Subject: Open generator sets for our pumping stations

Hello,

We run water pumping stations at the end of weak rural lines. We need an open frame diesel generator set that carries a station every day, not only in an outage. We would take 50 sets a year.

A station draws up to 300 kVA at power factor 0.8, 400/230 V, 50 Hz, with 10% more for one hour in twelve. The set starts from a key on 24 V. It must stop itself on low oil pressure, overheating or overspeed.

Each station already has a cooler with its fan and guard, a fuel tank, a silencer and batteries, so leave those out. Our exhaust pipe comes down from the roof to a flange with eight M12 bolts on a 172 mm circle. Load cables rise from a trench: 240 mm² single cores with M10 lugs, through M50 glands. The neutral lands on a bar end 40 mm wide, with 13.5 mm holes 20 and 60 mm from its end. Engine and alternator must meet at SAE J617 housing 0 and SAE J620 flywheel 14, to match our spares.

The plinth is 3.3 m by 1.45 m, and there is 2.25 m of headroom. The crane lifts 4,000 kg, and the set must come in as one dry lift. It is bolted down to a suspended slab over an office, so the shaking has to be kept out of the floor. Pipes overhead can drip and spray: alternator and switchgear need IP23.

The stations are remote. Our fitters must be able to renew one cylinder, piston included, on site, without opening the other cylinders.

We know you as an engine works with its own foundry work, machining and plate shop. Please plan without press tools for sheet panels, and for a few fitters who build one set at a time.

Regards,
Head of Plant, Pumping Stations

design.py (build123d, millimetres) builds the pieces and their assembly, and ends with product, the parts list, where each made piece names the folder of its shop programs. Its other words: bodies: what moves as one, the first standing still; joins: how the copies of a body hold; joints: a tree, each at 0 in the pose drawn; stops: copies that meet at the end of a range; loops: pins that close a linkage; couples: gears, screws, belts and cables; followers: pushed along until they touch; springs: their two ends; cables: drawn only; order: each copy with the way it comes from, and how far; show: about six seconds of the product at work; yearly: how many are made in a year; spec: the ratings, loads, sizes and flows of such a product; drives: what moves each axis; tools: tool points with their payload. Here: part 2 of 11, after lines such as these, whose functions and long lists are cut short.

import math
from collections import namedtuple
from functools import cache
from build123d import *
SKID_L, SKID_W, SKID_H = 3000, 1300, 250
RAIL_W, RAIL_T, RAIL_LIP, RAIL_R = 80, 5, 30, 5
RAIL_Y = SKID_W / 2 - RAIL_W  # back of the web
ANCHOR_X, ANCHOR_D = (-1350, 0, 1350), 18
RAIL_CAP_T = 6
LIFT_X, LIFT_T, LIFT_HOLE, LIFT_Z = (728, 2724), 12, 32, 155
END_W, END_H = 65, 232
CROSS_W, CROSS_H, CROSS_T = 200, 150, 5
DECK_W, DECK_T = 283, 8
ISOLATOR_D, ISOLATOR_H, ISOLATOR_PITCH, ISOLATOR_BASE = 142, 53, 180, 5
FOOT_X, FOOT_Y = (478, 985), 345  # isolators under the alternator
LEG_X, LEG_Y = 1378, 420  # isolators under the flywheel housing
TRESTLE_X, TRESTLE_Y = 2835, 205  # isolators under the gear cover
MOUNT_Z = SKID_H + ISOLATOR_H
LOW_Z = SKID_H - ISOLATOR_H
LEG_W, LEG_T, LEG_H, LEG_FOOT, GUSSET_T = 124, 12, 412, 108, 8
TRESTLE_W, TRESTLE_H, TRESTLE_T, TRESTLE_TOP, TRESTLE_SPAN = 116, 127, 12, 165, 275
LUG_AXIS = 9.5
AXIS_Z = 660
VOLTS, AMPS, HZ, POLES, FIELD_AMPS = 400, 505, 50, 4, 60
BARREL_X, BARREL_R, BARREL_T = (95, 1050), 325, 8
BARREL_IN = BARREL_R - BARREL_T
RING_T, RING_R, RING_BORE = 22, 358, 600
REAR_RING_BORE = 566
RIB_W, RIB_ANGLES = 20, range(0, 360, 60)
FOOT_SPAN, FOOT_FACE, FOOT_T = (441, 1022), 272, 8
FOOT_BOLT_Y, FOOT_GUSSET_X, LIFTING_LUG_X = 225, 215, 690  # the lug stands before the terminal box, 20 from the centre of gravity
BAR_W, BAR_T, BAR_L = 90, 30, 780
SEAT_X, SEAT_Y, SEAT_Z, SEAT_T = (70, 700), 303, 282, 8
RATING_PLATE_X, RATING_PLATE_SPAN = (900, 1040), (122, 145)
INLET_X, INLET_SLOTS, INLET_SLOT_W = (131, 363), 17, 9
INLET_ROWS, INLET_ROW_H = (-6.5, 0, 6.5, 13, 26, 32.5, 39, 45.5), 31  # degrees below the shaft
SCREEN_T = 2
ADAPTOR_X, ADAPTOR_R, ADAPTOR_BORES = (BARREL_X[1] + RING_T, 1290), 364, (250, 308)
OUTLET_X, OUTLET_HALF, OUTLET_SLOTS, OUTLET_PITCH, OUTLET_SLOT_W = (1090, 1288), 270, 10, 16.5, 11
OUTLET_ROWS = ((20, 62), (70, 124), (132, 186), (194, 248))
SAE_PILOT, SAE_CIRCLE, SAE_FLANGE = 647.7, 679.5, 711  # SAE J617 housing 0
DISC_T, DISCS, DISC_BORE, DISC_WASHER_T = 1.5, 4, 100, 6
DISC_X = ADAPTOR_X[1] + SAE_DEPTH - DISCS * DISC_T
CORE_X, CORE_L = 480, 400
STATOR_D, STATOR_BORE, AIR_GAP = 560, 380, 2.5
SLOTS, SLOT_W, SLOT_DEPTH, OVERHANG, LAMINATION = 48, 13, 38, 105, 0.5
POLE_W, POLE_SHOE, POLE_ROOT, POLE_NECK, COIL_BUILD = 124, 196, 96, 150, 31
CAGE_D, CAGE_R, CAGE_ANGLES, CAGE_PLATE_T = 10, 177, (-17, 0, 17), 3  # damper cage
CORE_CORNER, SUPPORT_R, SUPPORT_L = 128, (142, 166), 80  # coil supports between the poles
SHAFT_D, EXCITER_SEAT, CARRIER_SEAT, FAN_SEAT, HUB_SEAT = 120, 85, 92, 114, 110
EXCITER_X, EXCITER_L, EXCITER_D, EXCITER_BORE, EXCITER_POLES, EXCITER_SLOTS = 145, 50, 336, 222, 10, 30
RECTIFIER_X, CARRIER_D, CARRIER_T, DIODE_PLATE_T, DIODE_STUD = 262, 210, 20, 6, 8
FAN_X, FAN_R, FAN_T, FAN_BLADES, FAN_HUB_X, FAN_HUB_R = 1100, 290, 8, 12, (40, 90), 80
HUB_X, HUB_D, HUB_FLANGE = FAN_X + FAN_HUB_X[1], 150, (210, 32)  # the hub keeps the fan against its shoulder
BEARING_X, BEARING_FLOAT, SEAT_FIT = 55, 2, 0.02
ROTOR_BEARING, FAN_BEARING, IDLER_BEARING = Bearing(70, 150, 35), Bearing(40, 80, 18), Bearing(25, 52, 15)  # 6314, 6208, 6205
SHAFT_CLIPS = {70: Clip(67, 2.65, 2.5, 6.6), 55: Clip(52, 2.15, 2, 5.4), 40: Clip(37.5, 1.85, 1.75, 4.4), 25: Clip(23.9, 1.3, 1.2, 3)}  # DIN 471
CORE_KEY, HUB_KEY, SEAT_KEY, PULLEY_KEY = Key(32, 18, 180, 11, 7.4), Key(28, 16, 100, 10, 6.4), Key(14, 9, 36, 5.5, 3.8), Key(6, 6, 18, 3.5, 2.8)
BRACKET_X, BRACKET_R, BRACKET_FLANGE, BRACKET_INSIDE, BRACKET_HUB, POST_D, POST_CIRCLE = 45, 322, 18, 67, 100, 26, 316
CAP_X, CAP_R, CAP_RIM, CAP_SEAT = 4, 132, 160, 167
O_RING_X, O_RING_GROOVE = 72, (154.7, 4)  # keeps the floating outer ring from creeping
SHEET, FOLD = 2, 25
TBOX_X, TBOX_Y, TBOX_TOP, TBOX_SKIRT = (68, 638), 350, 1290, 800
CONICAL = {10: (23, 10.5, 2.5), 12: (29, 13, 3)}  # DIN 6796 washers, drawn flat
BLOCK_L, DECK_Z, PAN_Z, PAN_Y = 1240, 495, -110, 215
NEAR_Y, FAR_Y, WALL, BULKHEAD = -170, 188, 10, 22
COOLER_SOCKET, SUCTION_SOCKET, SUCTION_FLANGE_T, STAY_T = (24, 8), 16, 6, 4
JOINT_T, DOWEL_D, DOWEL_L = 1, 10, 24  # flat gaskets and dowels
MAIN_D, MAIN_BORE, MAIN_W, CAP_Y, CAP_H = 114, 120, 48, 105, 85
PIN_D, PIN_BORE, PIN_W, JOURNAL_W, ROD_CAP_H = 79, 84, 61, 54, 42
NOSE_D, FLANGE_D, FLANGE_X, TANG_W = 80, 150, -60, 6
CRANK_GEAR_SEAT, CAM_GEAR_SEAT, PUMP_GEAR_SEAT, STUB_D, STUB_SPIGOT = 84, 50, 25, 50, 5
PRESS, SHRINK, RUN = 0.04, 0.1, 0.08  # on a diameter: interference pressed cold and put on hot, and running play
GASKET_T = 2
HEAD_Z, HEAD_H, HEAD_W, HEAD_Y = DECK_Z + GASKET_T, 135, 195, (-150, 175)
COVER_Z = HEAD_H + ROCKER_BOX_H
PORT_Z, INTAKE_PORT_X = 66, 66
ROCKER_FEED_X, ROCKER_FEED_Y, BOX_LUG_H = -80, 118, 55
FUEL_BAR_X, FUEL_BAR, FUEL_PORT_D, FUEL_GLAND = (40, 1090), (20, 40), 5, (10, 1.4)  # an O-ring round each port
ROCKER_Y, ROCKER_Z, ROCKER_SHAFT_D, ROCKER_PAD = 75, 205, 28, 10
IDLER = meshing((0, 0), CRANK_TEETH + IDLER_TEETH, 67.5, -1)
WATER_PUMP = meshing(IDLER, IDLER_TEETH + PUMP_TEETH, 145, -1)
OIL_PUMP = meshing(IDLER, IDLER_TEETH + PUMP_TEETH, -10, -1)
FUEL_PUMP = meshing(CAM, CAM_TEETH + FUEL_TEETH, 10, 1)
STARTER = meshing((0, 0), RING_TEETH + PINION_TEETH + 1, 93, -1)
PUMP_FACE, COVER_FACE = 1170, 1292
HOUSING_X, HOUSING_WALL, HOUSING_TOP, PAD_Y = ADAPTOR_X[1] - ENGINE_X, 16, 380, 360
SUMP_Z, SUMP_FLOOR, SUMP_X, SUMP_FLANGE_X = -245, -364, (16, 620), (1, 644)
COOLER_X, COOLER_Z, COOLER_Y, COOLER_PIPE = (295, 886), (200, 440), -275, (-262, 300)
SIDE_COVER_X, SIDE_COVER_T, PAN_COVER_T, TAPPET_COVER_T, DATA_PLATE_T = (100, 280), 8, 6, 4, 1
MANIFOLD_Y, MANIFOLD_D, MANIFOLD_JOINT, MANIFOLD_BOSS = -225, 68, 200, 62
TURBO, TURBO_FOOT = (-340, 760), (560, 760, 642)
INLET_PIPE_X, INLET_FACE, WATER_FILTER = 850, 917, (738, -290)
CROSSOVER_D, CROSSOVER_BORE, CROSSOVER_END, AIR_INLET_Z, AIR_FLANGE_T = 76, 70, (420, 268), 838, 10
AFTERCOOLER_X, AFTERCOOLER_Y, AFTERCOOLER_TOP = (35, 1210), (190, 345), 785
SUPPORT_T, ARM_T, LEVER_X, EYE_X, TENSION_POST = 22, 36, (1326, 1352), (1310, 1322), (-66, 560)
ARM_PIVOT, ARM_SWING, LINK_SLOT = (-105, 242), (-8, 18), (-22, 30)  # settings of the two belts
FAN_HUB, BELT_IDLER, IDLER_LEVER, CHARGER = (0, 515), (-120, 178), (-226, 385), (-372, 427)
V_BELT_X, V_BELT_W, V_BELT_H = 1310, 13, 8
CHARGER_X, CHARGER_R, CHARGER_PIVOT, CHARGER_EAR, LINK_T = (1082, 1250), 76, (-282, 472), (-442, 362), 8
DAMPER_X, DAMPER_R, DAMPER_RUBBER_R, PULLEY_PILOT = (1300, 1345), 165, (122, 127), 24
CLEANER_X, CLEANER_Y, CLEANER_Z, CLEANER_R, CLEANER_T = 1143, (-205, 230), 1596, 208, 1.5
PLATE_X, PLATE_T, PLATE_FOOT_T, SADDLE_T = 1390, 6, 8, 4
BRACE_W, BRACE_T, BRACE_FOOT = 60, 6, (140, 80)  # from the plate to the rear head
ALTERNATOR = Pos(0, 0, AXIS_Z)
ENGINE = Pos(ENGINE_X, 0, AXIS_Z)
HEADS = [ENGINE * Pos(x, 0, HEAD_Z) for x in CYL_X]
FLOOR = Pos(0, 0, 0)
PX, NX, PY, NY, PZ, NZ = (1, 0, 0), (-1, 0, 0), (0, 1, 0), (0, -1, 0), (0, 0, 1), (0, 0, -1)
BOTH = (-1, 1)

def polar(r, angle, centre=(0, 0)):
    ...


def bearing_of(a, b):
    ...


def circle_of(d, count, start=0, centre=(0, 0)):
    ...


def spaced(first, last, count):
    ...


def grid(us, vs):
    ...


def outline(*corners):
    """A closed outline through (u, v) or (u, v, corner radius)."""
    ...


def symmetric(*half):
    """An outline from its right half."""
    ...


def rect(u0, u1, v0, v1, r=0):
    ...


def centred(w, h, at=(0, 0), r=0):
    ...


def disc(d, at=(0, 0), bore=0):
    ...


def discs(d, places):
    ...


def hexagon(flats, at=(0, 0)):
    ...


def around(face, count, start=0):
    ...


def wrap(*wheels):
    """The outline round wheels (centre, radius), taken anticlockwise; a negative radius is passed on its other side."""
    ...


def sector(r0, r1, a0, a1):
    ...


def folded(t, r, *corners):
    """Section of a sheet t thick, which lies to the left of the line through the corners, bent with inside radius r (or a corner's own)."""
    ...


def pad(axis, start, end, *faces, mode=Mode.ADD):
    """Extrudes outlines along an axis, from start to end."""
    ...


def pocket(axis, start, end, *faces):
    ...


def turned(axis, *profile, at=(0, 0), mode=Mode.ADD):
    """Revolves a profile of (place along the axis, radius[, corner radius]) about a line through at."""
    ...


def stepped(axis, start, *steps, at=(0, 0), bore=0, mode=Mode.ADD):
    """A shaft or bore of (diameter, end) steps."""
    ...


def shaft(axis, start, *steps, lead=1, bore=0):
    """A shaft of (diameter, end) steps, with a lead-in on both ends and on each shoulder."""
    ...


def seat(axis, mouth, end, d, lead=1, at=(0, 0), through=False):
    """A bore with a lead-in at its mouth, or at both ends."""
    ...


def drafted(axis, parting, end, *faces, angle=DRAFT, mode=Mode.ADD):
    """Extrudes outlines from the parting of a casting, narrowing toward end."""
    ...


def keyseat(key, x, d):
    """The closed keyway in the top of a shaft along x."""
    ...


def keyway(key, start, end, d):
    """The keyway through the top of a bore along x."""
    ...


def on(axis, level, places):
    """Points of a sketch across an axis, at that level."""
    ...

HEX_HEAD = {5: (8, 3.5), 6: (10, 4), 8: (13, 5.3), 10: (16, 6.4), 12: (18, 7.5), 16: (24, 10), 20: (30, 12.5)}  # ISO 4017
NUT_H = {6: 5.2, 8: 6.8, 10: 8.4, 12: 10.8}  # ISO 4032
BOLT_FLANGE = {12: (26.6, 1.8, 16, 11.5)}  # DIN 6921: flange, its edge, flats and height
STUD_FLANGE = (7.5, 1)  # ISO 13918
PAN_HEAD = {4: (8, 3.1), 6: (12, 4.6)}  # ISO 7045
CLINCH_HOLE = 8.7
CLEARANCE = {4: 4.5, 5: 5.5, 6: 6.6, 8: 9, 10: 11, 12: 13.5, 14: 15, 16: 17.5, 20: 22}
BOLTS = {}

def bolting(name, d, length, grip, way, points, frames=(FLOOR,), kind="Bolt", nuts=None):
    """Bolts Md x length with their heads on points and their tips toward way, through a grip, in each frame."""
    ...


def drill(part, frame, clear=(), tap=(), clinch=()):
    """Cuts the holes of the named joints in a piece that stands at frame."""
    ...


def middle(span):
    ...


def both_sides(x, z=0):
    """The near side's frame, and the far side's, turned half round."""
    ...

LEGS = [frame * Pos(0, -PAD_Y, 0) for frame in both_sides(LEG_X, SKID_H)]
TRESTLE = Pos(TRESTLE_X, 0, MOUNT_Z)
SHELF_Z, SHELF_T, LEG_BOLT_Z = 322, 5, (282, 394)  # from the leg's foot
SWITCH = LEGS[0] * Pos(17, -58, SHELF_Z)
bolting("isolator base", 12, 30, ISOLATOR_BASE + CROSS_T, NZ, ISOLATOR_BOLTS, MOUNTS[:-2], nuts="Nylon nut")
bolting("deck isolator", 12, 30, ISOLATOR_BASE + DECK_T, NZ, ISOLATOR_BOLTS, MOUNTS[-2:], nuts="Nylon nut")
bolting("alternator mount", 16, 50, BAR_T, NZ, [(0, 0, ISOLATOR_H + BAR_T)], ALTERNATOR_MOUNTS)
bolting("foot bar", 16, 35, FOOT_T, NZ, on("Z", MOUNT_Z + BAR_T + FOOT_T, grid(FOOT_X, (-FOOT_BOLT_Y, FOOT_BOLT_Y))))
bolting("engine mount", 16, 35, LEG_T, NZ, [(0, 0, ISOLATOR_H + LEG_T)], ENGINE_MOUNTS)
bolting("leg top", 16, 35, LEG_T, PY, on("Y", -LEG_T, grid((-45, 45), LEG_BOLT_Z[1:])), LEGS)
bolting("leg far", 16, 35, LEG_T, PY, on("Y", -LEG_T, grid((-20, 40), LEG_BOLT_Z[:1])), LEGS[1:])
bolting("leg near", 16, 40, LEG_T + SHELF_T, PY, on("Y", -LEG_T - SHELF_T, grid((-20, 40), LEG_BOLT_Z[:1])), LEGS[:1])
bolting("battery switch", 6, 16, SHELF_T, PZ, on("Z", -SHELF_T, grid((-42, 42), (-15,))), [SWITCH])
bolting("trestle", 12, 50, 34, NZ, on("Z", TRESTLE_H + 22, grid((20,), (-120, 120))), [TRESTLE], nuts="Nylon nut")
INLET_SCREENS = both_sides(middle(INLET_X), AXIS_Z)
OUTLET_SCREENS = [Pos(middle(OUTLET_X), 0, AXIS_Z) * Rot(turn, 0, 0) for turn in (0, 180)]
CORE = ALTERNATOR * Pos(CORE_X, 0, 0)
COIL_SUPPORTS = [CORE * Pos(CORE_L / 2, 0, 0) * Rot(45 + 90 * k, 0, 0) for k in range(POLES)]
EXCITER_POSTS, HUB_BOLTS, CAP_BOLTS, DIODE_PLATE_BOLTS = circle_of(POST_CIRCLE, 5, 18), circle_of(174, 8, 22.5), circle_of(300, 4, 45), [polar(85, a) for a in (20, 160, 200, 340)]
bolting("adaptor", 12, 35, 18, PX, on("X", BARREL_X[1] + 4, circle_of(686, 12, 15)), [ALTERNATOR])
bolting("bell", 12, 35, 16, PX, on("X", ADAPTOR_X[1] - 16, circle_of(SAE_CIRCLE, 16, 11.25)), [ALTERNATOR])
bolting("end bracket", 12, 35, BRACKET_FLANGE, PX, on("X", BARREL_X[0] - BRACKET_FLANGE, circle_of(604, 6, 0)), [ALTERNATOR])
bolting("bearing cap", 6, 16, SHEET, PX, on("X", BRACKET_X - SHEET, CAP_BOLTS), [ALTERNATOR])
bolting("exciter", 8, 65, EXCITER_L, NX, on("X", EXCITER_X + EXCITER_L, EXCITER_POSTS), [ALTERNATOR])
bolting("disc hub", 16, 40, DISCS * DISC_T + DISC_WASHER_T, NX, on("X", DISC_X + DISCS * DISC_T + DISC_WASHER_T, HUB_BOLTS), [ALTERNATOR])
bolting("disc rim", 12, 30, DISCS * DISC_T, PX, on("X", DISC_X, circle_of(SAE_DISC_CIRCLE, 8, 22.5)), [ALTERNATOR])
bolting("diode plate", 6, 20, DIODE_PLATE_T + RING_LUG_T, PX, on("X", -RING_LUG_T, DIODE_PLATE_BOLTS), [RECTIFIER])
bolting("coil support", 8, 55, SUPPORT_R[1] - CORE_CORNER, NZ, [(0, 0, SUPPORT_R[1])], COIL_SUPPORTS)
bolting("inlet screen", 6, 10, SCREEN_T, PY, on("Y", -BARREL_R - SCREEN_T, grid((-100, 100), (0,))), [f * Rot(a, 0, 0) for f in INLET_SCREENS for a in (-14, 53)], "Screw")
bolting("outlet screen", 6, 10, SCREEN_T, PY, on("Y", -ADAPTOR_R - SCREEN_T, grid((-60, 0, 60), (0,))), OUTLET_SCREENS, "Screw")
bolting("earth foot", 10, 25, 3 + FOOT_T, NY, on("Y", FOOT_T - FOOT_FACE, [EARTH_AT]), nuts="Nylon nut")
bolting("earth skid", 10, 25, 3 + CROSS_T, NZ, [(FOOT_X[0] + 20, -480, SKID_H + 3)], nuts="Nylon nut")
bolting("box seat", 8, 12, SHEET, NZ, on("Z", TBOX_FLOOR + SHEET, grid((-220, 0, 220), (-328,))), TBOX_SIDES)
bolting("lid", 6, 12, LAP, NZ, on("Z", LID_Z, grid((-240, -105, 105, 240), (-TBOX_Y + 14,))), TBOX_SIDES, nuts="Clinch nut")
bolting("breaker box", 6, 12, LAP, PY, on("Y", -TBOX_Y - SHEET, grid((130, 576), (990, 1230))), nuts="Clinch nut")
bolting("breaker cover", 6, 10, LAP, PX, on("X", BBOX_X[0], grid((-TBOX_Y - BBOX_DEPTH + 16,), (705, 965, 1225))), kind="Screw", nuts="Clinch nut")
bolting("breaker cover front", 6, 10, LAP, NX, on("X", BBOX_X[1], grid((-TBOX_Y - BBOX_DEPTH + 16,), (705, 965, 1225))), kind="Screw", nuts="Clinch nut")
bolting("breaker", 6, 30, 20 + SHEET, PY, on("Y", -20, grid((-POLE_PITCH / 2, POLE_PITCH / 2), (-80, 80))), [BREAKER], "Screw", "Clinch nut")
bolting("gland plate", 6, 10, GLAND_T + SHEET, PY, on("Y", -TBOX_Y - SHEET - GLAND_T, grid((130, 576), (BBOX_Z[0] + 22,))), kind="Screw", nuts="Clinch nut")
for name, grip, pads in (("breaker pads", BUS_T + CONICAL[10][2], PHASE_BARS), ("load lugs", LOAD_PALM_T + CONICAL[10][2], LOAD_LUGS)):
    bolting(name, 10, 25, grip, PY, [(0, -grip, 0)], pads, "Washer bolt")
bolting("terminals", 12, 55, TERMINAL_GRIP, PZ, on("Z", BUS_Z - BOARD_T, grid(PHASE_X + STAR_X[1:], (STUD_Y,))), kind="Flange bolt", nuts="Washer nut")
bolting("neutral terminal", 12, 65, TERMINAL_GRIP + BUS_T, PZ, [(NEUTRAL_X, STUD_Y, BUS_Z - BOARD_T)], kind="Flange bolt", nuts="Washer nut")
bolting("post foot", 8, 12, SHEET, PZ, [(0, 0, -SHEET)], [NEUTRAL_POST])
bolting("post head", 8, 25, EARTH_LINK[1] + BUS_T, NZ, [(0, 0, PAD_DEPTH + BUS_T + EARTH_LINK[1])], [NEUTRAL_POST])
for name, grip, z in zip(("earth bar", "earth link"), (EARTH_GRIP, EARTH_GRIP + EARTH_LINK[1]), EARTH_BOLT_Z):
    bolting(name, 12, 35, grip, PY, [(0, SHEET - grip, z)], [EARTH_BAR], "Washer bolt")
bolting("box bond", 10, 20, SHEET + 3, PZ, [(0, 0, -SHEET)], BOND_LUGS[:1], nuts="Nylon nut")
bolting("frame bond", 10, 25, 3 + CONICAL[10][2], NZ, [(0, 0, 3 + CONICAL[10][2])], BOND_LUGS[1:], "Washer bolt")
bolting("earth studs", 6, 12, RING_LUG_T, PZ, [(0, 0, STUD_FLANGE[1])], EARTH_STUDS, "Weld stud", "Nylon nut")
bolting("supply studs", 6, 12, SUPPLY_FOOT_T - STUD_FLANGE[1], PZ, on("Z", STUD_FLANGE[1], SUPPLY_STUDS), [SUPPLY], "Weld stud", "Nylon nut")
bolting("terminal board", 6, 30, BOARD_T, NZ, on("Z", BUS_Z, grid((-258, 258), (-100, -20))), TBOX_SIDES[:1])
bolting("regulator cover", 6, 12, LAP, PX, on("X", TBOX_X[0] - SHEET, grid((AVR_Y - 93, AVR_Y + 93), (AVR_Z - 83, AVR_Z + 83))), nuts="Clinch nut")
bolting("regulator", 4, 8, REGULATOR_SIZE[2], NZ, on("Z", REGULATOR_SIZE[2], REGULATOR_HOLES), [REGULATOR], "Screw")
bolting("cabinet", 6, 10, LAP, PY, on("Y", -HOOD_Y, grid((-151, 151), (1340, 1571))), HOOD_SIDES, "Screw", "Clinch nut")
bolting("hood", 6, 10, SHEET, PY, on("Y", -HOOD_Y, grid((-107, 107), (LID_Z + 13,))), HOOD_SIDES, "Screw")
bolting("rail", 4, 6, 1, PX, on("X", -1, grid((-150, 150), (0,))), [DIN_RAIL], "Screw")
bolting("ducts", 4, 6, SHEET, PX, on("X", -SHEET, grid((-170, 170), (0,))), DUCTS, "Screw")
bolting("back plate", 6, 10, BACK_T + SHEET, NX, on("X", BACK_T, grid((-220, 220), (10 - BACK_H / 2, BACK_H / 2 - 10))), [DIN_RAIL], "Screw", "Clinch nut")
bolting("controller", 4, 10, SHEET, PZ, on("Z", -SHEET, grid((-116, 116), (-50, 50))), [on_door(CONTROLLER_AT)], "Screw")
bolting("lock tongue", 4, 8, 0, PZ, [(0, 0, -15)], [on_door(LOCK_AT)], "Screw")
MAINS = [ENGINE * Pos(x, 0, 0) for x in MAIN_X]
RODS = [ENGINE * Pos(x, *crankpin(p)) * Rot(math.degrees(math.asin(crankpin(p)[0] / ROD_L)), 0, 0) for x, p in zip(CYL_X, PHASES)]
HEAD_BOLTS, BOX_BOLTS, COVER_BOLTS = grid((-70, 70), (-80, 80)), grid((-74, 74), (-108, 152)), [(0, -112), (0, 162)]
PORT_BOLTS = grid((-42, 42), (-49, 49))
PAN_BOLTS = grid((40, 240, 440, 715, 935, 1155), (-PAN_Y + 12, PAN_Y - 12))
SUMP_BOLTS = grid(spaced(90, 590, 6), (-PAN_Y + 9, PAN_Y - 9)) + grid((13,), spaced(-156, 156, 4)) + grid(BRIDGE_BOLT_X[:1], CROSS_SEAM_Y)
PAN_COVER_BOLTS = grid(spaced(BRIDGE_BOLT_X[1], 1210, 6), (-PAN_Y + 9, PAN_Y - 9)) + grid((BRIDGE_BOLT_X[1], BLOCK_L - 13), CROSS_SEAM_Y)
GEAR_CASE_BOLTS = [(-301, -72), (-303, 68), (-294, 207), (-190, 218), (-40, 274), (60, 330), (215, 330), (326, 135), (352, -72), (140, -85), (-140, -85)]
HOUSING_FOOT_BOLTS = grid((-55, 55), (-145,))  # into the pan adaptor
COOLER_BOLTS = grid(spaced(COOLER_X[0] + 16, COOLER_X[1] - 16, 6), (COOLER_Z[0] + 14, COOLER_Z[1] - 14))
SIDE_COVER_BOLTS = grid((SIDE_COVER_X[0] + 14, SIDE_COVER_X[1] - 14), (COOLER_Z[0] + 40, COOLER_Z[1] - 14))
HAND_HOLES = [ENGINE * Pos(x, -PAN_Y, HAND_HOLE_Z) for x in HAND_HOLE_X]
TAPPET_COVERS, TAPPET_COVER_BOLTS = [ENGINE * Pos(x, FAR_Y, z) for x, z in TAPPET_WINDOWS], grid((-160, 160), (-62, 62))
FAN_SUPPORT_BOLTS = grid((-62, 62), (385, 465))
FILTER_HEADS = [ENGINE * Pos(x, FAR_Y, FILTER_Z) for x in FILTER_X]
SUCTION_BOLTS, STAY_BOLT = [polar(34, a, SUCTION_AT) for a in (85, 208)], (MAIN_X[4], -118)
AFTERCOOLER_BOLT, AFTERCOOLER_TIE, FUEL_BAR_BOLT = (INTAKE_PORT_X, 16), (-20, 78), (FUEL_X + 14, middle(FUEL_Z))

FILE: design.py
AFTERCOOLER_LID_BOLTS = grid(spaced(70, 1175, 6), (AFTERCOOLER_Y[0] + 8, AFTERCOOLER_Y[1] - 8))
THERMOSTAT_BOLTS, TURBO_BOLTS = [(-132, 112), (-132, 40)], grid((TURBO_FOOT[0] + 12, TURBO_FOOT[1] - 12), (TURBO[0] - 40, TURBO[0] + 40))
LINK_FOOT, CHARGER_BRACKET_BOLTS = (-318, 232), grid((1110, 1190), (400,))
INLET_BOLTS, FUEL_PUMP_BOLTS = [polar(58, a, WATER_PUMP) for a in (-15, 90, 195)], circle_of(186, 2, 120, FUEL_PUMP)
MAIN_BOLTS, ROD_BOLTS = grid((0,), (-82, 82)), grid((0,), (-54, 54))
bolting("main cap", 20, 130, CAP_H, PZ, on("Z", -CAP_H, MAIN_BOLTS), MAINS)
bolting("rod cap", 14, 70, ROD_CAP_H, PZ, on("Z", -ROD_CAP_H, ROD_BOLTS), RODS, "Fit screw")
FIT_D, FIT_REACH = CLEARANCE[14], 6  # a ground collar on each screw sits in reamed holes of cap and rod, across their joint
bolting("head", 20, 180, HEAD_H + GASKET_T, NZ, on("Z", HEAD_H, HEAD_BOLTS), HEADS)
bolting("injector", 8, 30, 14, NZ, on("Z", HEAD_H + 14, grid((0,), (-30, 30))), HEADS)
bolting("rocker box", 10, 70, BOX_LUG_H, NZ, on("Z", HEAD_H + BOX_LUG_H, BOX_BOLTS), HEADS)
SHAFT_LOCK = (70, ROCKER_Y)  # the hot aluminium alone would let the shaft turn
bolting("rocker shaft", 6, 8, 0, NZ, [(*SHAFT_LOCK, COVER_Z - JOINT_T)], HEADS, "Set screw")
bolting("rocker cover", 8, 25, 10 + JOINT_T, NZ, on("Z", COVER_Z + 10, COVER_BOLTS), HEADS)
bolting("manifold", 10, 80, MANIFOLD_BOSS, PY, on("Y", HEAD_Y[0] - MANIFOLD_BOSS, [(x, z + PORT_Z) for x, z in PORT_BOLTS]), HEADS)
bolting("aftercooler", 10, 30, AFTERCOOLER_Y[0] - HEAD_Y[1], NY, on("Y", AFTERCOOLER_Y[0], [AFTERCOOLER_BOLT]), HEADS)
bolting("aftercooler tie", 10, 180, 165, NY, on("Y", HEAD_Y[1] + 165, [AFTERCOOLER_TIE]), HEADS)
bolting("fuel manifold", 8, 35, FUEL_BAR[0], NY, on("Y", HEAD_Y[1] + FUEL_BAR[0], [FUEL_BAR_BOLT]), HEADS)
bolting("suction flange", 8, 20, SUCTION_FLANGE_T, PZ, on("Z", PAN_Z - SUCTION_FLANGE_T, SUCTION_BOLTS), [ENGINE])
bolting("suction stay", 8, 16, STAY_T, PZ, on("Z", PAN_Z - STAY_T, [STAY_BOLT]), [ENGINE])
bolting("aftercooler lid", 8, 25, 10, NZ, on("Z", AFTERCOOLER_TOP + 10, AFTERCOOLER_LID_BOLTS), [ENGINE])
bolting("crossover", 10, 25, AIR_FLANGE_T, NZ, on("Z", AIR_INLET_Z + AIR_FLANGE_T, circle_of(116, 2, 0, CROSSOVER_END)), [ENGINE])
bolting("housing", 16, 40, HOUSING_WALL, PX, on("X", -HOUSING_WALL, [(-135, -70), (135, -70), (-135, 50), (135, 50), (-60, 200), (40, 200)]), [ENGINE])
bolting("housing foot", 12, 40, HOUSING_WALL, PX, on("X", -HOUSING_WALL, HOUSING_FOOT_BOLTS), [ENGINE])
bolting("flywheel", 16, 65, 35, PX, on("X", FLANGE_X - 35, circle_of(110, 6)), [ENGINE])
bolting("pan adaptor", 10, 140, PAN_Z - SUMP_Z - 10, PZ, on("Z", SUMP_Z + 10, PAN_BOLTS), [ENGINE])
bolting("sump", 10, 30, 10 + JOINT_T, PZ, on("Z", SUMP_Z - 10, SUMP_BOLTS), [ENGINE])
bolting("pan cover", 10, 25, PAN_COVER_T + JOINT_T, PZ, on("Z", SUMP_Z - PAN_COVER_T, PAN_COVER_BOLTS), [ENGINE])
bolting("hand hole", 8, 20, PAN_COVER_T, PY, on("Y", -PAN_COVER_T, grid((-86, 0, 86), (-32, 32))), HAND_HOLES)
bolting("gear cover", 10, 70, COVER_FACE - BLOCK_L, NX, on("X", COVER_FACE, GEAR_CASE_BOLTS), [ENGINE])
bolting("idler stub", 16, 65, 28 + STUB_SPIGOT, NX, on("X", BLOCK_L + 28, [IDLER]), [ENGINE])
bolting("water pump", 10, 35, 15, PX, on("X", PUMP_FACE - 15, circle_of(126, 2, 145, WATER_PUMP)), [ENGINE])
bolting("water inlet", 10, 25, 12, PX, on("X", INLET_FACE - 12, INLET_BOLTS), [ENGINE])
bolting("oil pump", 10, 100, 80, PX, on("X", PUMP_FACE - 80, circle_of(132, 2, 110, OIL_PUMP)), [ENGINE])
bolting("fuel pump", 10, 35, 15, PX, on("X", BLOCK_L - 40, FUEL_PUMP_BOLTS), [ENGINE])
bolting("cooler", 10, 120, NEAR_Y - COOLER_Y, PY, on("Y", COOLER_Y, COOLER_BOLTS), [ENGINE])
bolting("side cover", 10, 25, SIDE_COVER_T, PY, on("Y", NEAR_Y - SIDE_COVER_T, SIDE_COVER_BOLTS), [ENGINE])
bolting("tappet cover", 8, 16, TAPPET_COVER_T, NY, on("Y", TAPPET_COVER_T, TAPPET_COVER_BOLTS), TAPPET_COVERS)
bolting("filter head", 10, 25, 12, NY, on("Y", 12, grid((-70, 70), (58,))), FILTER_HEADS)
bolting("starter", 12, 35, 14, NX, on("X", 14, circle_of(146, 3, 0, STARTER)), [ENGINE])
bolting("turbo", 10, 30, 16, PZ, on("Z", TURBO_FOOT[2] - 16, TURBO_BOLTS), [ENGINE], "Hot bolt")
bolting("thermostat", 10, 100, 86, NX, on("X", HEAD_W / 2 + 86, THERMOSTAT_BOLTS), HEADS[:1])
bolting("crank pulley", 12, 50, 25, NX, on("X", DAMPER_X[1] + 25, circle_of(48, 4, 45)), [ENGINE])
bolting("pump pulley", 8, 20, 2, NX, on("X", V_BELT_X + 14, [WATER_PUMP]), [ENGINE])
bolting("fan support", 12, 40, SUPPORT_T, NX, on("X", BLOCK_L + SUPPORT_T, FAN_SUPPORT_BOLTS), [ENGINE])
bolting("idler arm", 12, 55, ARM_T, NX, on("X", COVER_FACE + ARM_T, [ARM_PIVOT]), [ENGINE])
bolting("lever eye", 10, 30, EYE_X[1] - EYE_X[0], PX, on("X", EYE_X[0], [IDLER_LEVER]), [ENGINE])
bolting("post eye", 10, 30, EYE_X[1] - EYE_X[0], NX, on("X", EYE_X[1], [TENSION_POST]), [ENGINE])
bolting("charger bracket", 10, 30, 12, PY, on("Y", NEAR_Y - 12, CHARGER_BRACKET_BOLTS), [ENGINE])
bolting("charger pivot", 12, 50, 25, NX, on("X", CHARGER_X[1], [CHARGER_PIVOT]), [ENGINE])
bolting("charger link", 10, 25, LINK_T, PX, on("X", BLOCK_L - 33, [CHARGER_EAR, LINK_FOOT]), [ENGINE])
bolting("water filter", 10, 20, 10, PY, on("Y", NEAR_Y - 10, grid((WATER_FILTER[0] - 40, WATER_FILTER[0] + 40), (170,))), [ENGINE])

PLATE_Z = AXIS_Z + HOUSING_TOP
bolting("plate foot", 12, 30, PLATE_FOOT_T, NZ, on("Z", PLATE_Z + PLATE_FOOT_T, grid((PLATE_X + 50,), (-50, 50))))
bolting("plate", 12, 30, PLATE_T + PLATE_FOOT_T, PX, on("X", PLATE_X, grid((-300, -150, 0, 150), (PLATE_Z + 42,))), nuts="Nylon nut")
*SADDLE_BOLTS, BRACE_BOLT = grid((-110, 110), (CLEANER_Z + 92, CLEANER_Z - 92))
bolting("saddle", 10, 25, PLATE_T + SADDLE_T, NX, on("X", PLATE_X + PLATE_T, SADDLE_BOLTS), nuts="Nylon nut")
bolting("brace top", 10, 30, BRACE_T + PLATE_T + SADDLE_T, NX, on("X", PLATE_X + PLATE_T + BRACE_T, [BRACE_BOLT]), nuts="Nylon nut")
bolting("brace foot", 10, 20, BRACE_T, PX, on("X", -HEAD_W / 2 - BRACE_T, [BRACE_FOOT]), HEADS[-1:])
bolting("bypass filter", 10, 20, PLATE_T, PX, on("X", PLATE_X, grid((-310, -225), (1398,))))


@cache
def make_bolt(d, length):
    flats, height = HEX_HEAD[d]
    with BuildPart() as part:
        pad("Z", 0, height, hexagon(flats))
        turned("Z", (0, 0), (0, flats * 0.6), (height - flats * 0.06, flats * 0.6), (height, flats * 0.48), (height, 0), mode=Mode.INTERSECT)
        pad("Z", -length, 0, disc(d))
    return part.part


@cache
def make_screw(d, length):
    across, height = PAN_HEAD[d]
    with BuildPart() as part:
        turned("Z", (-length, 0), (-length, d / 2), (0, d / 2), (0, across / 2), (height, across / 2, height / 2), (height, 0))
        pocket("Z", height / 2, height, centred(d, d / 5), centred(d / 5, d))
    return part.part


def make_fit_screw(d, length):
    with BuildPart() as part:
        stepped("Z", -length, (d, -ROD_CAP_H - FIT_REACH), (FIT_D - 0.01, FIT_REACH - ROD_CAP_H), (d - 1, 0), (1.5 * d, d))
        pocket("Z", d / 2, d, hexagon(d - 2))
    return part.part


def make_washer_bolt(d, length):
    across, _, t = CONICAL[d]
    with BuildPart() as part:
        add(make_bolt(d, length))
        pad("Z", -t, 0, disc(across))
    return part.part


def make_nut(d):
    with BuildPart() as part:
        pad("Z", 0, NUT_H[d], hexagon(HEX_HEAD[d][0]))
        pocket("Z", 0, NUT_H[d], disc(d))
    return part.part


def make_washer_nut(d):
    across, bore, t = CONICAL[d]
    with BuildPart() as part:
        add(make_nut(d))
        pad("Z", -t, 0, disc(across, bore=bore))
    return part.part


def make_nylon_nut(d):
    flats, top = HEX_HEAD[d][0], NUT_H[d] + 0.3 * d
    with BuildPart() as part:
        add(make_nut(d))
        turned("Z", (NUT_H[d], d / 2), (NUT_H[d], 0.47 * flats), (top, 0.4 * flats), (top, d / 2))
    return part.part


def make_flange_bolt(d, length):
    flange, edge, flats, height = BOLT_FLANGE[d]
    with BuildPart() as part:
        turned("Z", (-length, 0), (-length, d / 2), (0, d / 2), (0, flange / 2), (edge, flange / 2), (2.5 * edge, d / 2), (2.5 * edge, 0))
        pad("Z", edge, height, hexagon(flats))
    return part.part


def make_set_screw(d, length):
    with BuildPart() as part:
        pad("Z", -length, 0, disc(d))
        pocket("Z", -d / 2, 0, hexagon(d / 2))
    return part.part


def make_weld_stud(d, length):
    with BuildPart() as part:
        stepped("Z", -length, (d, 0), STUD_FLANGE)
    return part.part


def make_retaining_ring(clip):
    """A circlip as it sits in its groove."""
    with BuildPart() as part:
        pad("Z", 0, clip.t, sector(*sorted((clip.groove / 2, clip.groove / 2 + clip.rim)), 10, 350))
    return part.part


def make_clinch_nut(d):
    with BuildPart() as part:
        stepped("Z", -0.9, (CLINCH_HOLE, 0), (11, 4), bore=d)
    return part.part


@cache
def make_sleeve(d, bore, length):
    """Bushes, seals, bearing rings, straight hoses and coil springs."""
    with BuildPart() as part:
        pad("Z", 0, length, disc(d, bore=bore))
    return part.part


FASTENERS, BOLT_COPIES, NUT_COPIES = {}, {}, {}
for joint_name, b in BOLTS.items():
    sets = [(BOLT_COPIES, f"{b.kind} M{b.d}x{b.length}", b.heads)]
    if b.nuts:
        sets.append((NUT_COPIES, f"{b.nuts} M{b.d}", [head * Pos(0, 0, -b.grip) * Rot(180, 0, 0) for head in b.heads]))
    for copies_of, piece_name, places in sets:
        listed = FASTENERS.setdefault(piece_name, [])
        copies_of[joint_name] = {f"{piece_name}-{len(listed) + k + 1}": place for k, place in enumerate(places)}
        listed += places


def fasteners(name):
    kind, _, size = name.rpartition(" M")
    maker = {"Bolt": make_bolt, "Hot bolt": make_bolt, "Screw": make_screw, "Fit screw": make_fit_screw, "Washer bolt": make_washer_bolt, "Flange bolt": make_flange_bolt, "Set screw": make_set_screw,
             "Weld stud": make_weld_stud, "Washer nut": make_washer_nut, "Nylon nut": make_nylon_nut, "Clinch nut": make_clinch_nut}[kind]
    return copies(maker(*map(int, size.split("x"))), FASTENERS[name])


def copies(piece, places, offset=FLOOR):
    return [place * offset * piece for place in places]


# ================================================================ skid and mounts
def make_side_rail():
    with BuildPart() as part:
        pad("X", -SKID_L / 2, SKID_L / 2, folded(RAIL_T, RAIL_R, (-RAIL_W, RAIL_LIP), (-RAIL_W, 0), (0, 0), (0, SKID_H), (-RAIL_W, SKID_H), (-RAIL_W, SKID_H - RAIL_LIP)))
        pocket("Z", 0, RAIL_T, *discs(ANCHOR_D, grid(ANCHOR_X, (-RAIL_W / 2,))))
    return part.part


def rail_inside():
    return rect(-RAIL_W + RAIL_T, -RAIL_T, RAIL_T, SKID_H - RAIL_T, RAIL_R + 1)


def make_rail_cap():
    with BuildPart() as part:
        pad("X", -RAIL_CAP_T / 2, RAIL_CAP_T / 2, rail_inside())
    return part.part


def make_lifting_plate():
    with BuildPart() as part:
        pad("X", -LIFT_T / 2, LIFT_T / 2, rail_inside())
        pocket("X", -LIFT_T / 2, LIFT_T / 2, disc(LIFT_HOLE, (-RAIL_W / 2, LIFT_Z)))
    return part.part


def make_end_member():
    with BuildPart() as part:
        pad("Y", -RAIL_Y, RAIL_Y, folded(RAIL_T, RAIL_R, (END_W, 0), (0, 0), (0, -END_H), (END_W, -END_H)))
    return part.part


def cross_channel(width, height, t, frame):
    """A channel between the rails, open downward, that carries two isolators."""
    with BuildPart() as part:
        pad("Y", -RAIL_Y, RAIL_Y, folded(t, math.ceil(1.5 * t), (width / 2, -height), (width / 2, 0), (-width / 2, 0), (-width / 2, -height)))
        drill(part, frame, ["isolator base", "deck isolator", "earth skid"])
    return part.part


CROSS_MEMBERS = [Pos(x, 0, SKID_H) for x in FOOT_X]
LOW_MEMBER = Pos(LEG_X, 0, LOW_Z)
FRONT_DECK = Pos(SKID_L - DECK_W / 2, 0, SKID_H)


def make_cross_member():
    return cross_channel(CROSS_W, CROSS_H, CROSS_T, CROSS_MEMBERS[0])


def make_low_member():
    return cross_channel(CROSS_W, CROSS_H, CROSS_T, LOW_MEMBER)


def make_front_deck():
    return cross_channel(DECK_W, END_H, DECK_T, FRONT_DECK)


def make_isolator():
    """The rubber is vulcanised to the base and to the bell over it, which touch nowhere."""
    ears, r, top = [(0, s * ISOLATOR_PITCH / 2) for s in BOTH], ISOLATOR_D / 2, ISOLATOR_H
    with BuildPart() as part:
        pad("Z", 0, ISOLATOR_BASE, wrap((ears[0], 20), ((0.5, 0), 66), (ears[1], 20), ((-0.5, 0), 66)))
        turned("Z", (ISOLATOR_BASE, 0), (ISOLATOR_BASE, 60), (14, 54), (14, 0))
        turned("Z", (14, 16), (14, 53), (top - 4, 46), (top - 4, 17), (20, 17))  # rubber
        turned("Z", (top, 8), (top, r - 14, 12), (30, r - 3), (25, r), (24, r - 3), (29, r - 6), (top - 4, r - 17, 9), (top - 4, 16), (24, 16), (24, 8))  # bell
        pocket("Z", 0, ISOLATOR_BASE, *discs(CLEARANCE[12], ears))
    return part.part


def make_leg_plate():
    with BuildPart() as part:
        pad("Y", -LEG_T, 0, rect(-LEG_W / 2, LEG_W / 2, LEG_T, LEG_H))
        drill(part, LEGS[0], ["leg top", "leg near"])
    return part.part


def make_leg_foot():
    with BuildPart() as part:
        pad("Z", 0, LEG_T, rect(-LEG_W / 2, LEG_W / 2, -LEG_FOOT, 0))
        drill(part, LEGS[0], ["engine mount"])
    return part.part


def make_leg_gusset():
    with BuildPart() as part:
        pad("X", -GUSSET_T / 2, GUSSET_T / 2, outline((-LEG_T, LEG_T), (-LEG_T, 258), (-LEG_T - 12, 258), (-LEG_FOOT, LEG_T)))
    return part.part


def make_switch_shelf():
    with BuildPart() as part:
        pad("X", -66, 84, folded(SHELF_T, 5, (-LEG_T, 261), (-LEG_T, SHELF_Z), (-100, SHELF_Z)))
        drill(part, LEGS[0], ["leg near", "battery switch"])
    return part.part


def make_shelf_gusset():
    back, top = -LEG_T - SHELF_T, SHELF_Z - SHELF_T
    with BuildPart() as part:
        pad("X", -66, -66 + SHELF_T, outline((back, 263), (back, top, 6), (-96, top), (-96, top - 5), (back - 5, 263)))
    return part.part


def make_battery_switch():
    with BuildPart() as part:
        pad("Z", 0, 60, centred(110, 68, r=3))
        pad("Y", -16, 16, outline((-24, 60), (26, 60), (24, 95, 10), (2, 144), (-20, 144)))
        pocket("Z", 120, 144, disc(12.1, (-9, 0)))
        pad("X", 55, 62, *discs(20, [(0, 41), (12, 12)]))  # cable posts
        drill(part, SWITCH, tap=["battery switch"])
    return part.part


def make_battery_switch_handle():
    with BuildPart() as part:
        stepped("Z", -24, (12, 0.1), (22, 30))
        pad("Z", 28, 36, wrap(((-38, 0), 4), ((0, -0.5), 11), ((38, 0), 4), ((0, 0.5), 11)))
    return part.part


def make_trestle_side():
    with BuildPart() as part:
        pad("X", -GUSSET_T / 2, GUSSET_T / 2, symmetric((TRESTLE_SPAN, LEG_T), (TRESTLE_TOP, TRESTLE_H - TRESTLE_T)))
    return part.part


def make_trestle_top():
    with BuildPart() as part:
        pad("Z", TRESTLE_H - TRESTLE_T, TRESTLE_H, centred(TRESTLE_W, 2 * TRESTLE_TOP))
        drill(part, TRESTLE, ["trestle"])
    return part.part


def make_trestle_foot():
    with BuildPart() as part:
        pad("Z", 0, LEG_T, centred(TRESTLE_W, 2 * (TRESTLE_SPAN - TRESTLE_Y)))
        pocket("Z", 0, LEG_T, disc(CLEARANCE[16]))
    return part.part


def make_trestle_web():
    with BuildPart() as part:
        pad("Y", -GUSSET_T / 2, GUSSET_T / 2, rect(GUSSET_T - TRESTLE_W / 2, TRESTLE_W / 2 - GUSSET_T, LEG_T, TRESTLE_H - TRESTLE_T))
    return part.part


def make_cable_lug():
    """Tubular lug, M10, 70 mm2."""
    with BuildPart() as part:
        pad("Z", 0, 3, outline((-12, -11, 10), (22, -11, 4), (22, 11, 4), (-12, 11, 10)))
        pad("X", 18, 48, disc(17, (0, LUG_AXIS)))
        pocket("X", 24, 48, disc(14, (0, LUG_AXIS)))
        pocket("Z", 0, 3, disc(10.5))
    return part.part


def make_lug_sleeve():
    with BuildPart() as part:
        pad("X", 26, 85, disc(19, (0, LUG_AXIS), 16.6))
    return part.part


# ================================================================ alternator
def make_barrel():
    with BuildPart() as part:
        pad("X", *BARREL_X, disc(2 * BARREL_R, bore=2 * BARREL_IN))
        windows = [(INLET_ROWS[0] - 3, INLET_ROWS[3] + 3), (INLET_ROWS[4] - 3, INLET_ROWS[7] + 3)]
        pocket("X", *INLET_X, *[sector(BARREL_IN - 5, BARREL_R + 5, *span) for a, b in windows for span in ((-b, -a), (180 + a, 180 + b))])
        pocket("X", 215, 440, sector(BARREL_IN - 5, BARREL_R + 5, 68, 112))  # way for the stator leads
        drill(part, ALTERNATOR, tap=["inlet screen"])
    return part.part


def make_drive_ring():
    with BuildPart() as part:
        stepped("X", BARREL_X[1], (2 * BARREL_R + 8, BARREL_X[1] + 4), (2 * RING_R, ADAPTOR_X[0]))
        seat("X", ADAPTOR_X[0], BARREL_X[1], RING_BORE)
        drill(part, ALTERNATOR, ["adaptor"])
    return part.part


def make_rear_ring():
    with BuildPart() as part:
        pad("X", BARREL_X[0], BARREL_X[0] + RING_T, disc(2 * BARREL_IN))
        seat("X", BARREL_X[0], BARREL_X[0] + RING_T, REAR_RING_BORE)
        drill(part, ALTERNATOR, tap=["end bracket"])
    return part.part


def make_core_rib():  # welded to the stator core, then turned to the barrel's bore
    with BuildPart() as part:
        pad("X", 0, CORE_L, rect(STATOR_D / 2, BARREL_IN + 1, -RIB_W / 2, RIB_W / 2))
        turned("X", (0, 0), (0, BARREL_IN - 2), (6, BARREL_IN), (CORE_L, BARREL_IN), (CORE_L, 0), mode=Mode.INTERSECT)
    return part.part


def make_lifting_lug():
    eye = (0, BARREL_R + 42)
    with BuildPart() as part:
        pad("X", -LIFT_T / 2, LIFT_T / 2, symmetric((62, BARREL_R - 10), (30, BARREL_R + 80, 30)))
        pocket("X", -LIFT_T, LIFT_T, disc(2 * BARREL_R), disc(LIFT_HOLE, eye))
    return part.part


FEET = both_sides(middle(FOOT_SPAN), AXIS_Z)
SOLE_Z = MOUNT_Z + BAR_T - AXIS_Z


def make_alternator_foot():
    half, top = (FOOT_SPAN[1] - FOOT_SPAN[0]) / 2, -math.sqrt(BARREL_R**2 - (FOOT_FACE - FOOT_T) ** 2)
    with BuildPart() as part:
        pad("X", -half, half, folded(FOOT_T, 10, (-FOOT_FACE, top), (-FOOT_FACE, SOLE_Z), (-170, SOLE_Z)))
        drill(part, FEET[0], ["foot bar", "earth foot"])
    return part.part


def make_foot_gusset():
    inner, sole = FOOT_T - FOOT_FACE, SOLE_Z + FOOT_T
    with BuildPart() as part:
        pad("X", -GUSSET_T / 2, GUSSET_T / 2, outline((inner, -205), (inner, sole, 12), (-172, sole), (-172, -205)))
        pocket("X", -GUSSET_T, GUSSET_T, disc(2 * BARREL_R))
    return part.part


def make_foot_bar():
    with BuildPart() as part:
        pad("Z", 0, BAR_T, centred(BAR_W, BAR_L))
        pocket("Z", 0, BAR_T, *discs(CLEARANCE[16], grid((0,), (-FOOT_Y, FOOT_Y))), *discs(16, grid((0,), (-FOOT_BOLT_Y, FOOT_BOLT_Y))))
    return part.part

def box_seat():
    """Runs back to the terminal box's rear wall, and so closes the box down to the barrel."""
    low = math.sqrt(BARREL_R**2 - (SEAT_Y - SEAT_T) ** 2)
    with BuildPart() as part:
        pad("X", *SEAT_X, folded(SEAT_T, 1.5 * SEAT_T, (SEAT_T - SEAT_Y, low), (SEAT_T - SEAT_Y, SEAT_Z), (10 - TBOX_Y, SEAT_Z)))
        drill(part, ALTERNATOR, tap=["box seat"])
    return part.part


def make_box_seat():
    with BuildPart() as part:
        add(box_seat())
        drill(part, ALTERNATOR, tap=["frame bond"])
    return part.part


def make_far_box_seat():
    near = box_seat()
    with BuildPart() as part:
        mirror(near, Plane.XZ)
    return part.part


def make_rating_plate():
    with BuildPart() as part:
        pad("X", *RATING_PLATE_X, sector(BARREL_R, BARREL_R + DATA_PLATE_T, *RATING_PLATE_SPAN))
    return part.part


def make_inlet_screen():
    half = (INLET_X[1] - INLET_X[0]) / 2
    slot = rect(-BARREL_R - 10, -BARREL_R + 10, -INLET_ROW_H / 2, INLET_ROW_H / 2)
    with BuildPart() as part:
        pad("X", -half - 12, half + 12, sector(BARREL_R, BARREL_R + SCREEN_T, 180 - 17, 180 + 56))
        pocket("X", 0, INLET_SLOT_W, *[slot.rotate(Axis.Z, a).moved(Pos(0, 0, x)) for a in INLET_ROWS for x in spaced(-half, half - INLET_SLOT_W, INLET_SLOTS)])
        drill(part, INLET_SCREENS[0], ["inlet screen"])
    return part.part


def outlet_line(r):
    """Half the fan cover: from the top round the adaptor, out to a flat side, and back to the bottom."""
    tangent = 2 * math.degrees(math.atan(OUTLET_HALF / ADAPTOR_R))
    wrapped = (89.7 - tangent) / 2
    top = [polar(r, 90.3), (*polar(r / math.cos(math.radians(wrapped)), 90.3 + wrapped), ADAPTOR_R - 1), (-r, OUTLET_HALF * r / ADAPTOR_R, 3)]
    return top + [(c[0], -c[1], *c[2:]) for c in reversed(top)]


def make_outlet_screen():
    half = (OUTLET_X[1] - OUTLET_X[0]) / 2
    columns = [-half + 10 + k * OUTLET_PITCH for k in range(OUTLET_SLOTS)]
    with BuildPart() as part:
        pad("X", -half, half, folded(SCREEN_T, 3, *outlet_line(ADAPTOR_R + SCREEN_T)))
        pocket("Y", -ADAPTOR_R - 5, -ADAPTOR_R + 1, *[rect(x, x + OUTLET_SLOT_W, s * a, s * b) for x in columns for a, b in OUTLET_ROWS for s in BOTH])
        drill(part, OUTLET_SCREENS[0], ["outlet screen"])
    return part.part


def make_screen_cheek():
    """Closes a corner of the fan cover against the adaptor; symmetric about the y axis."""
    corner = math.degrees(math.atan(OUTLET_HALF / ADAPTOR_R))
    reach = ADAPTOR_R / math.cos(math.radians(9))
    with BuildPart() as part:
        pad("X", 0, SCREEN_T, outline((0, 0), polar(reach, 9 - corner), (math.hypot(ADAPTOR_R, OUTLET_HALF), 0, 4), polar(reach, corner - 9)))
        pocket("X", 0, SCREEN_T, disc(2 * ADAPTOR_R + 0.4))
    return part.part


def adaptor_body():
    x0, x1 = ADAPTOR_X
    spigot, pilot = RING_BORE / 2 - 0.05, SAE_PILOT / 2 - 0.05
    rear, front = ADAPTOR_BORES
    turned("X", (x0 - 5, rear), (x0 - 5, spigot - 1), (x0 - 4, spigot), (x0, spigot), (x0, RING_R), (x0 + 16, RING_R), (x0 + 16, ADAPTOR_R), (x0 + 30, ADAPTOR_R), (x0 + 30, 325), (x0 + 8, 310, 6), (x0 + 8, rear))
    turned("X", (x1 - 16, front), (x1 - 16, ADAPTOR_R), (x1, ADAPTOR_R), (x1, pilot), (x1 + 5, pilot), (x1 + 6, pilot - 1), (x1 + 6, front))  # SAE 0 spigot
    pad("X", x0 + 20, x1 - 10, *around(rect(328, ADAPTOR_R + 4, -12, 12, 3), 8))  # ribs between the air outlets
    pad("X", x0 - 5, x1 + 6, disc(2 * ADAPTOR_R), mode=Mode.INTERSECT)


def make_adaptor():
    with BuildPart() as part:
        adaptor_body()
        pocket("Z", 320, ADAPTOR_R, disc(16, (middle(ADAPTOR_X), 0)))  # M16 for an eye bolt
        drill(part, ALTERNATOR, ["bell"], ["adaptor", "outlet screen"])
    return part.part


def end_bracket_body():
    x0, x1, spigot, inside = BRACKET_X, BARREL_X[0], REAR_RING_BORE / 2 - 0.05, BRACKET_INSIDE
    turned("X", (x0, 45), (x0, CAP_SEAT), (55, CAP_SEAT + 3, 4), (58, 278, 14), (x1 - BRACKET_FLANGE, 288), (x1 - BRACKET_FLANGE, BRACKET_R - 2), (x1 - BRACKET_FLANGE + 2, BRACKET_R), (x1, BRACKET_R), (x1, spigot), (x1 + 5, spigot), (x1 + 6, spigot - 1),
           (x1 + 6, 272), (inside, 268, 8), (inside, 98, 4), (BRACKET_HUB, 95), (BRACKET_HUB, ROTOR_BEARING.d / 2 - 3), (BEARING_X + 1, ROTOR_BEARING.d / 2 - 5, 3), (BEARING_X + 1, 45))
    with BuildPart() as rib:  # with the post that carries the exciter's field
        pad("Y", 90, 274, symmetric((10, inside - 1), (10, inside), (5, inside, 3), (4.4, 90, 2)).rotate(Axis.Z, -90))
        foot, post = POST_D / 2 + 5, POST_D / 2
        turned("X", (inside - 1, 0), (inside - 1, foot), (inside, foot), (inside, post, 4), (EXCITER_X, post - 2), (EXCITER_X, 0), at=(POST_CIRCLE / 2, 0))
    add([rib.part.rotate(Axis.X, bearing_of((0, 0), at)) for at in EXCITER_POSTS])
    drafted("X", inside, inside + 3, *discs(16, CAP_BOLTS), angle=20)  # bosses behind the cap's screws


def make_end_bracket():
    groove_d, groove_w = O_RING_GROOVE
    with BuildPart() as part:
        end_bracket_body()
        seat("X", BRACKET_HUB, BEARING_X - BEARING_FLOAT, ROTOR_BEARING.d + SEAT_FIT, 2)
        pocket("X", O_RING_X - groove_w / 2, O_RING_X + groove_w / 2, disc(groove_d))
        pocket("Z", BRACKET_R - 24, BRACKET_R, disc(10, (BARREL_X[0] - BRACKET_FLANGE / 2, 0)))  # M10 for an eye bolt
        drill(part, ALTERNATOR, ["end bracket"], ["bearing cap", "exciter"])
    return part.part


def make_bearing_cap():
    with BuildPart() as part:
        revolve(folded(SHEET, 2 * SHEET, (BRACKET_X - SHEET, CAP_RIM), (BRACKET_X - SHEET, CAP_R), (CAP_X, CAP_R, 10), (CAP_X, 0)), Axis.X)
        drill(part, ALTERNATOR, ["bearing cap"])
    return part.part


def make_o_ring(bore, cord):
    with BuildPart() as part:
        Torus((bore + cord) / 2, cord / 2)
    return part.part


def stator_slots(liner=0):
    r = STATOR_BORE / 2 + 3
    return around(rect(r + liner, r + SLOT_DEPTH - liner, liner - SLOT_W / 2, SLOT_W / 2 - liner), SLOTS, 180 / SLOTS)


def make_stator_core():
    with BuildPart() as part:
        pad("X", 0, CORE_L, disc(STATOR_D, bore=STATOR_BORE))
        pocket("X", 0, CORE_L, *stator_slots())
        pocket("X", 0, CORE_L, *around(centred(10, 3.5, (STATOR_BORE / 2, 0)), SLOTS, 180 / SLOTS))  # slot mouths
    return part.part


def make_stator_winding():  # with its slot liners and wedges
    r = STATOR_BORE / 2 + 2
    with BuildPart() as part:
        for face, s in ((0, -1), (CORE_L, 1)):
            turned("X", (face + s * 25, r), (face + s * OVERHANG, r + 10, 14), (face + s * OVERHANG, r + 56, 18), (face + s * 25, r + 44))
        pad("X", -25, CORE_L + 25, *stator_slots(0.02))
    return part.part


ROTOR_KEYS = {"exciter": (SEAT_KEY, EXCITER_X + EXCITER_L / 2, EXCITER_SEAT), "core": (CORE_KEY, CORE_X + CORE_L / 2, SHAFT_D), "fan": (SEAT_KEY, FAN_X + middle(FAN_HUB_X), FAN_SEAT), "hub": (HUB_KEY, HUB_X + 58, HUB_SEAT)}
ROTOR_CLIP = SHAFT_CLIPS[ROTOR_BEARING.bore]


def make_rotor_shaft():
    with BuildPart() as part:
        shaft("X", BEARING_X - 9, (ROTOR_BEARING.bore + SEAT_FIT, BEARING_X + ROTOR_BEARING.width), (EXCITER_SEAT - 3, EXCITER_X - 2), (EXCITER_SEAT + SHRINK, EXCITER_X + EXCITER_L), (CARRIER_SEAT - RUN, RECTIFIER_X + DIODE_PLATE_T + CARRIER_T),
              (SHAFT_D - 15, CORE_X - 60), (SHAFT_D - 2, CORE_X - 2), (SHAFT_D + SHRINK, CORE_X + CORE_L), (SHAFT_D + 12, CORE_X + CORE_L + 30), (SHAFT_D + 4, FAN_X + FAN_HUB_X[0]), (FAN_SEAT + SHRINK, HUB_X), (HUB_SEAT + SHRINK, DISC_X - 2), (DISC_BORE - 0.3, DISC_X + 11))
        pocket("X", BEARING_X - ROTOR_CLIP.width, BEARING_X, disc(SHAFT_D, bore=ROTOR_CLIP.groove))
        for place in ROTOR_KEYS.values():
            keyseat(*place)
    return part.part


CAGE_BARS = [polar(CAGE_R, 90 * k + a) for k in range(POLES) for a in CAGE_ANGLES]


def pole_cross(length, neck, bore):
    """Four salient poles, pierced for the bars of the damper cage."""
    r, shoe, flat = STATOR_BORE / 2 - AIR_GAP, POLE_SHOE / 2, CORE_CORNER * math.sqrt(2) - POLE_ROOT
    pad("X", 0, length, symmetric((flat, -POLE_ROOT), (POLE_ROOT, -flat), (POLE_ROOT, flat), (flat, POLE_ROOT)), *around(symmetric((neck / 2, POLE_ROOT), (neck / 2, POLE_NECK), (shoe, POLE_NECK), (shoe, r + 5)), POLES))
    pad("X", 0, length, disc(2 * r, bore=bore), mode=Mode.INTERSECT)
    pocket("X", 0, length, *discs(CAGE_D + 0.2, CAGE_BARS))


def make_rotor_core():
    with BuildPart() as part:
        pole_cross(CORE_L, POLE_W, SHAFT_D)
        keyway(CORE_KEY, 0, CORE_L, SHAFT_D)
        drill(part, CORE, tap=["coil support"])
    return part.part


def make_cage_plate():
    with BuildPart() as part:
        pole_cross(CAGE_PLATE_T, POLE_W - 4, SHAFT_D + 30)
    return part.part


def make_cage_bar():
    with BuildPart() as part:
        pad("X", -CAGE_PLATE_T - 2, CORE_L + CAGE_PLATE_T + 2, disc(CAGE_D))
    return part.part


def support_section():
    """A vee that bears on the sides of two field coils."""
    apex, (low, high) = (POLE_W / 2 + COIL_BUILD) * math.sqrt(2), SUPPORT_R
    return symmetric((low - apex, low), (high - 4 - apex, high - 4), (high - 4 - apex, high))


def make_coil_support():
    with BuildPart() as part:
        pad("X", -SUPPORT_L / 2, SUPPORT_L / 2, support_section())
        drill(part, COIL_SUPPORTS[0], ["coil support"])
    return part.part
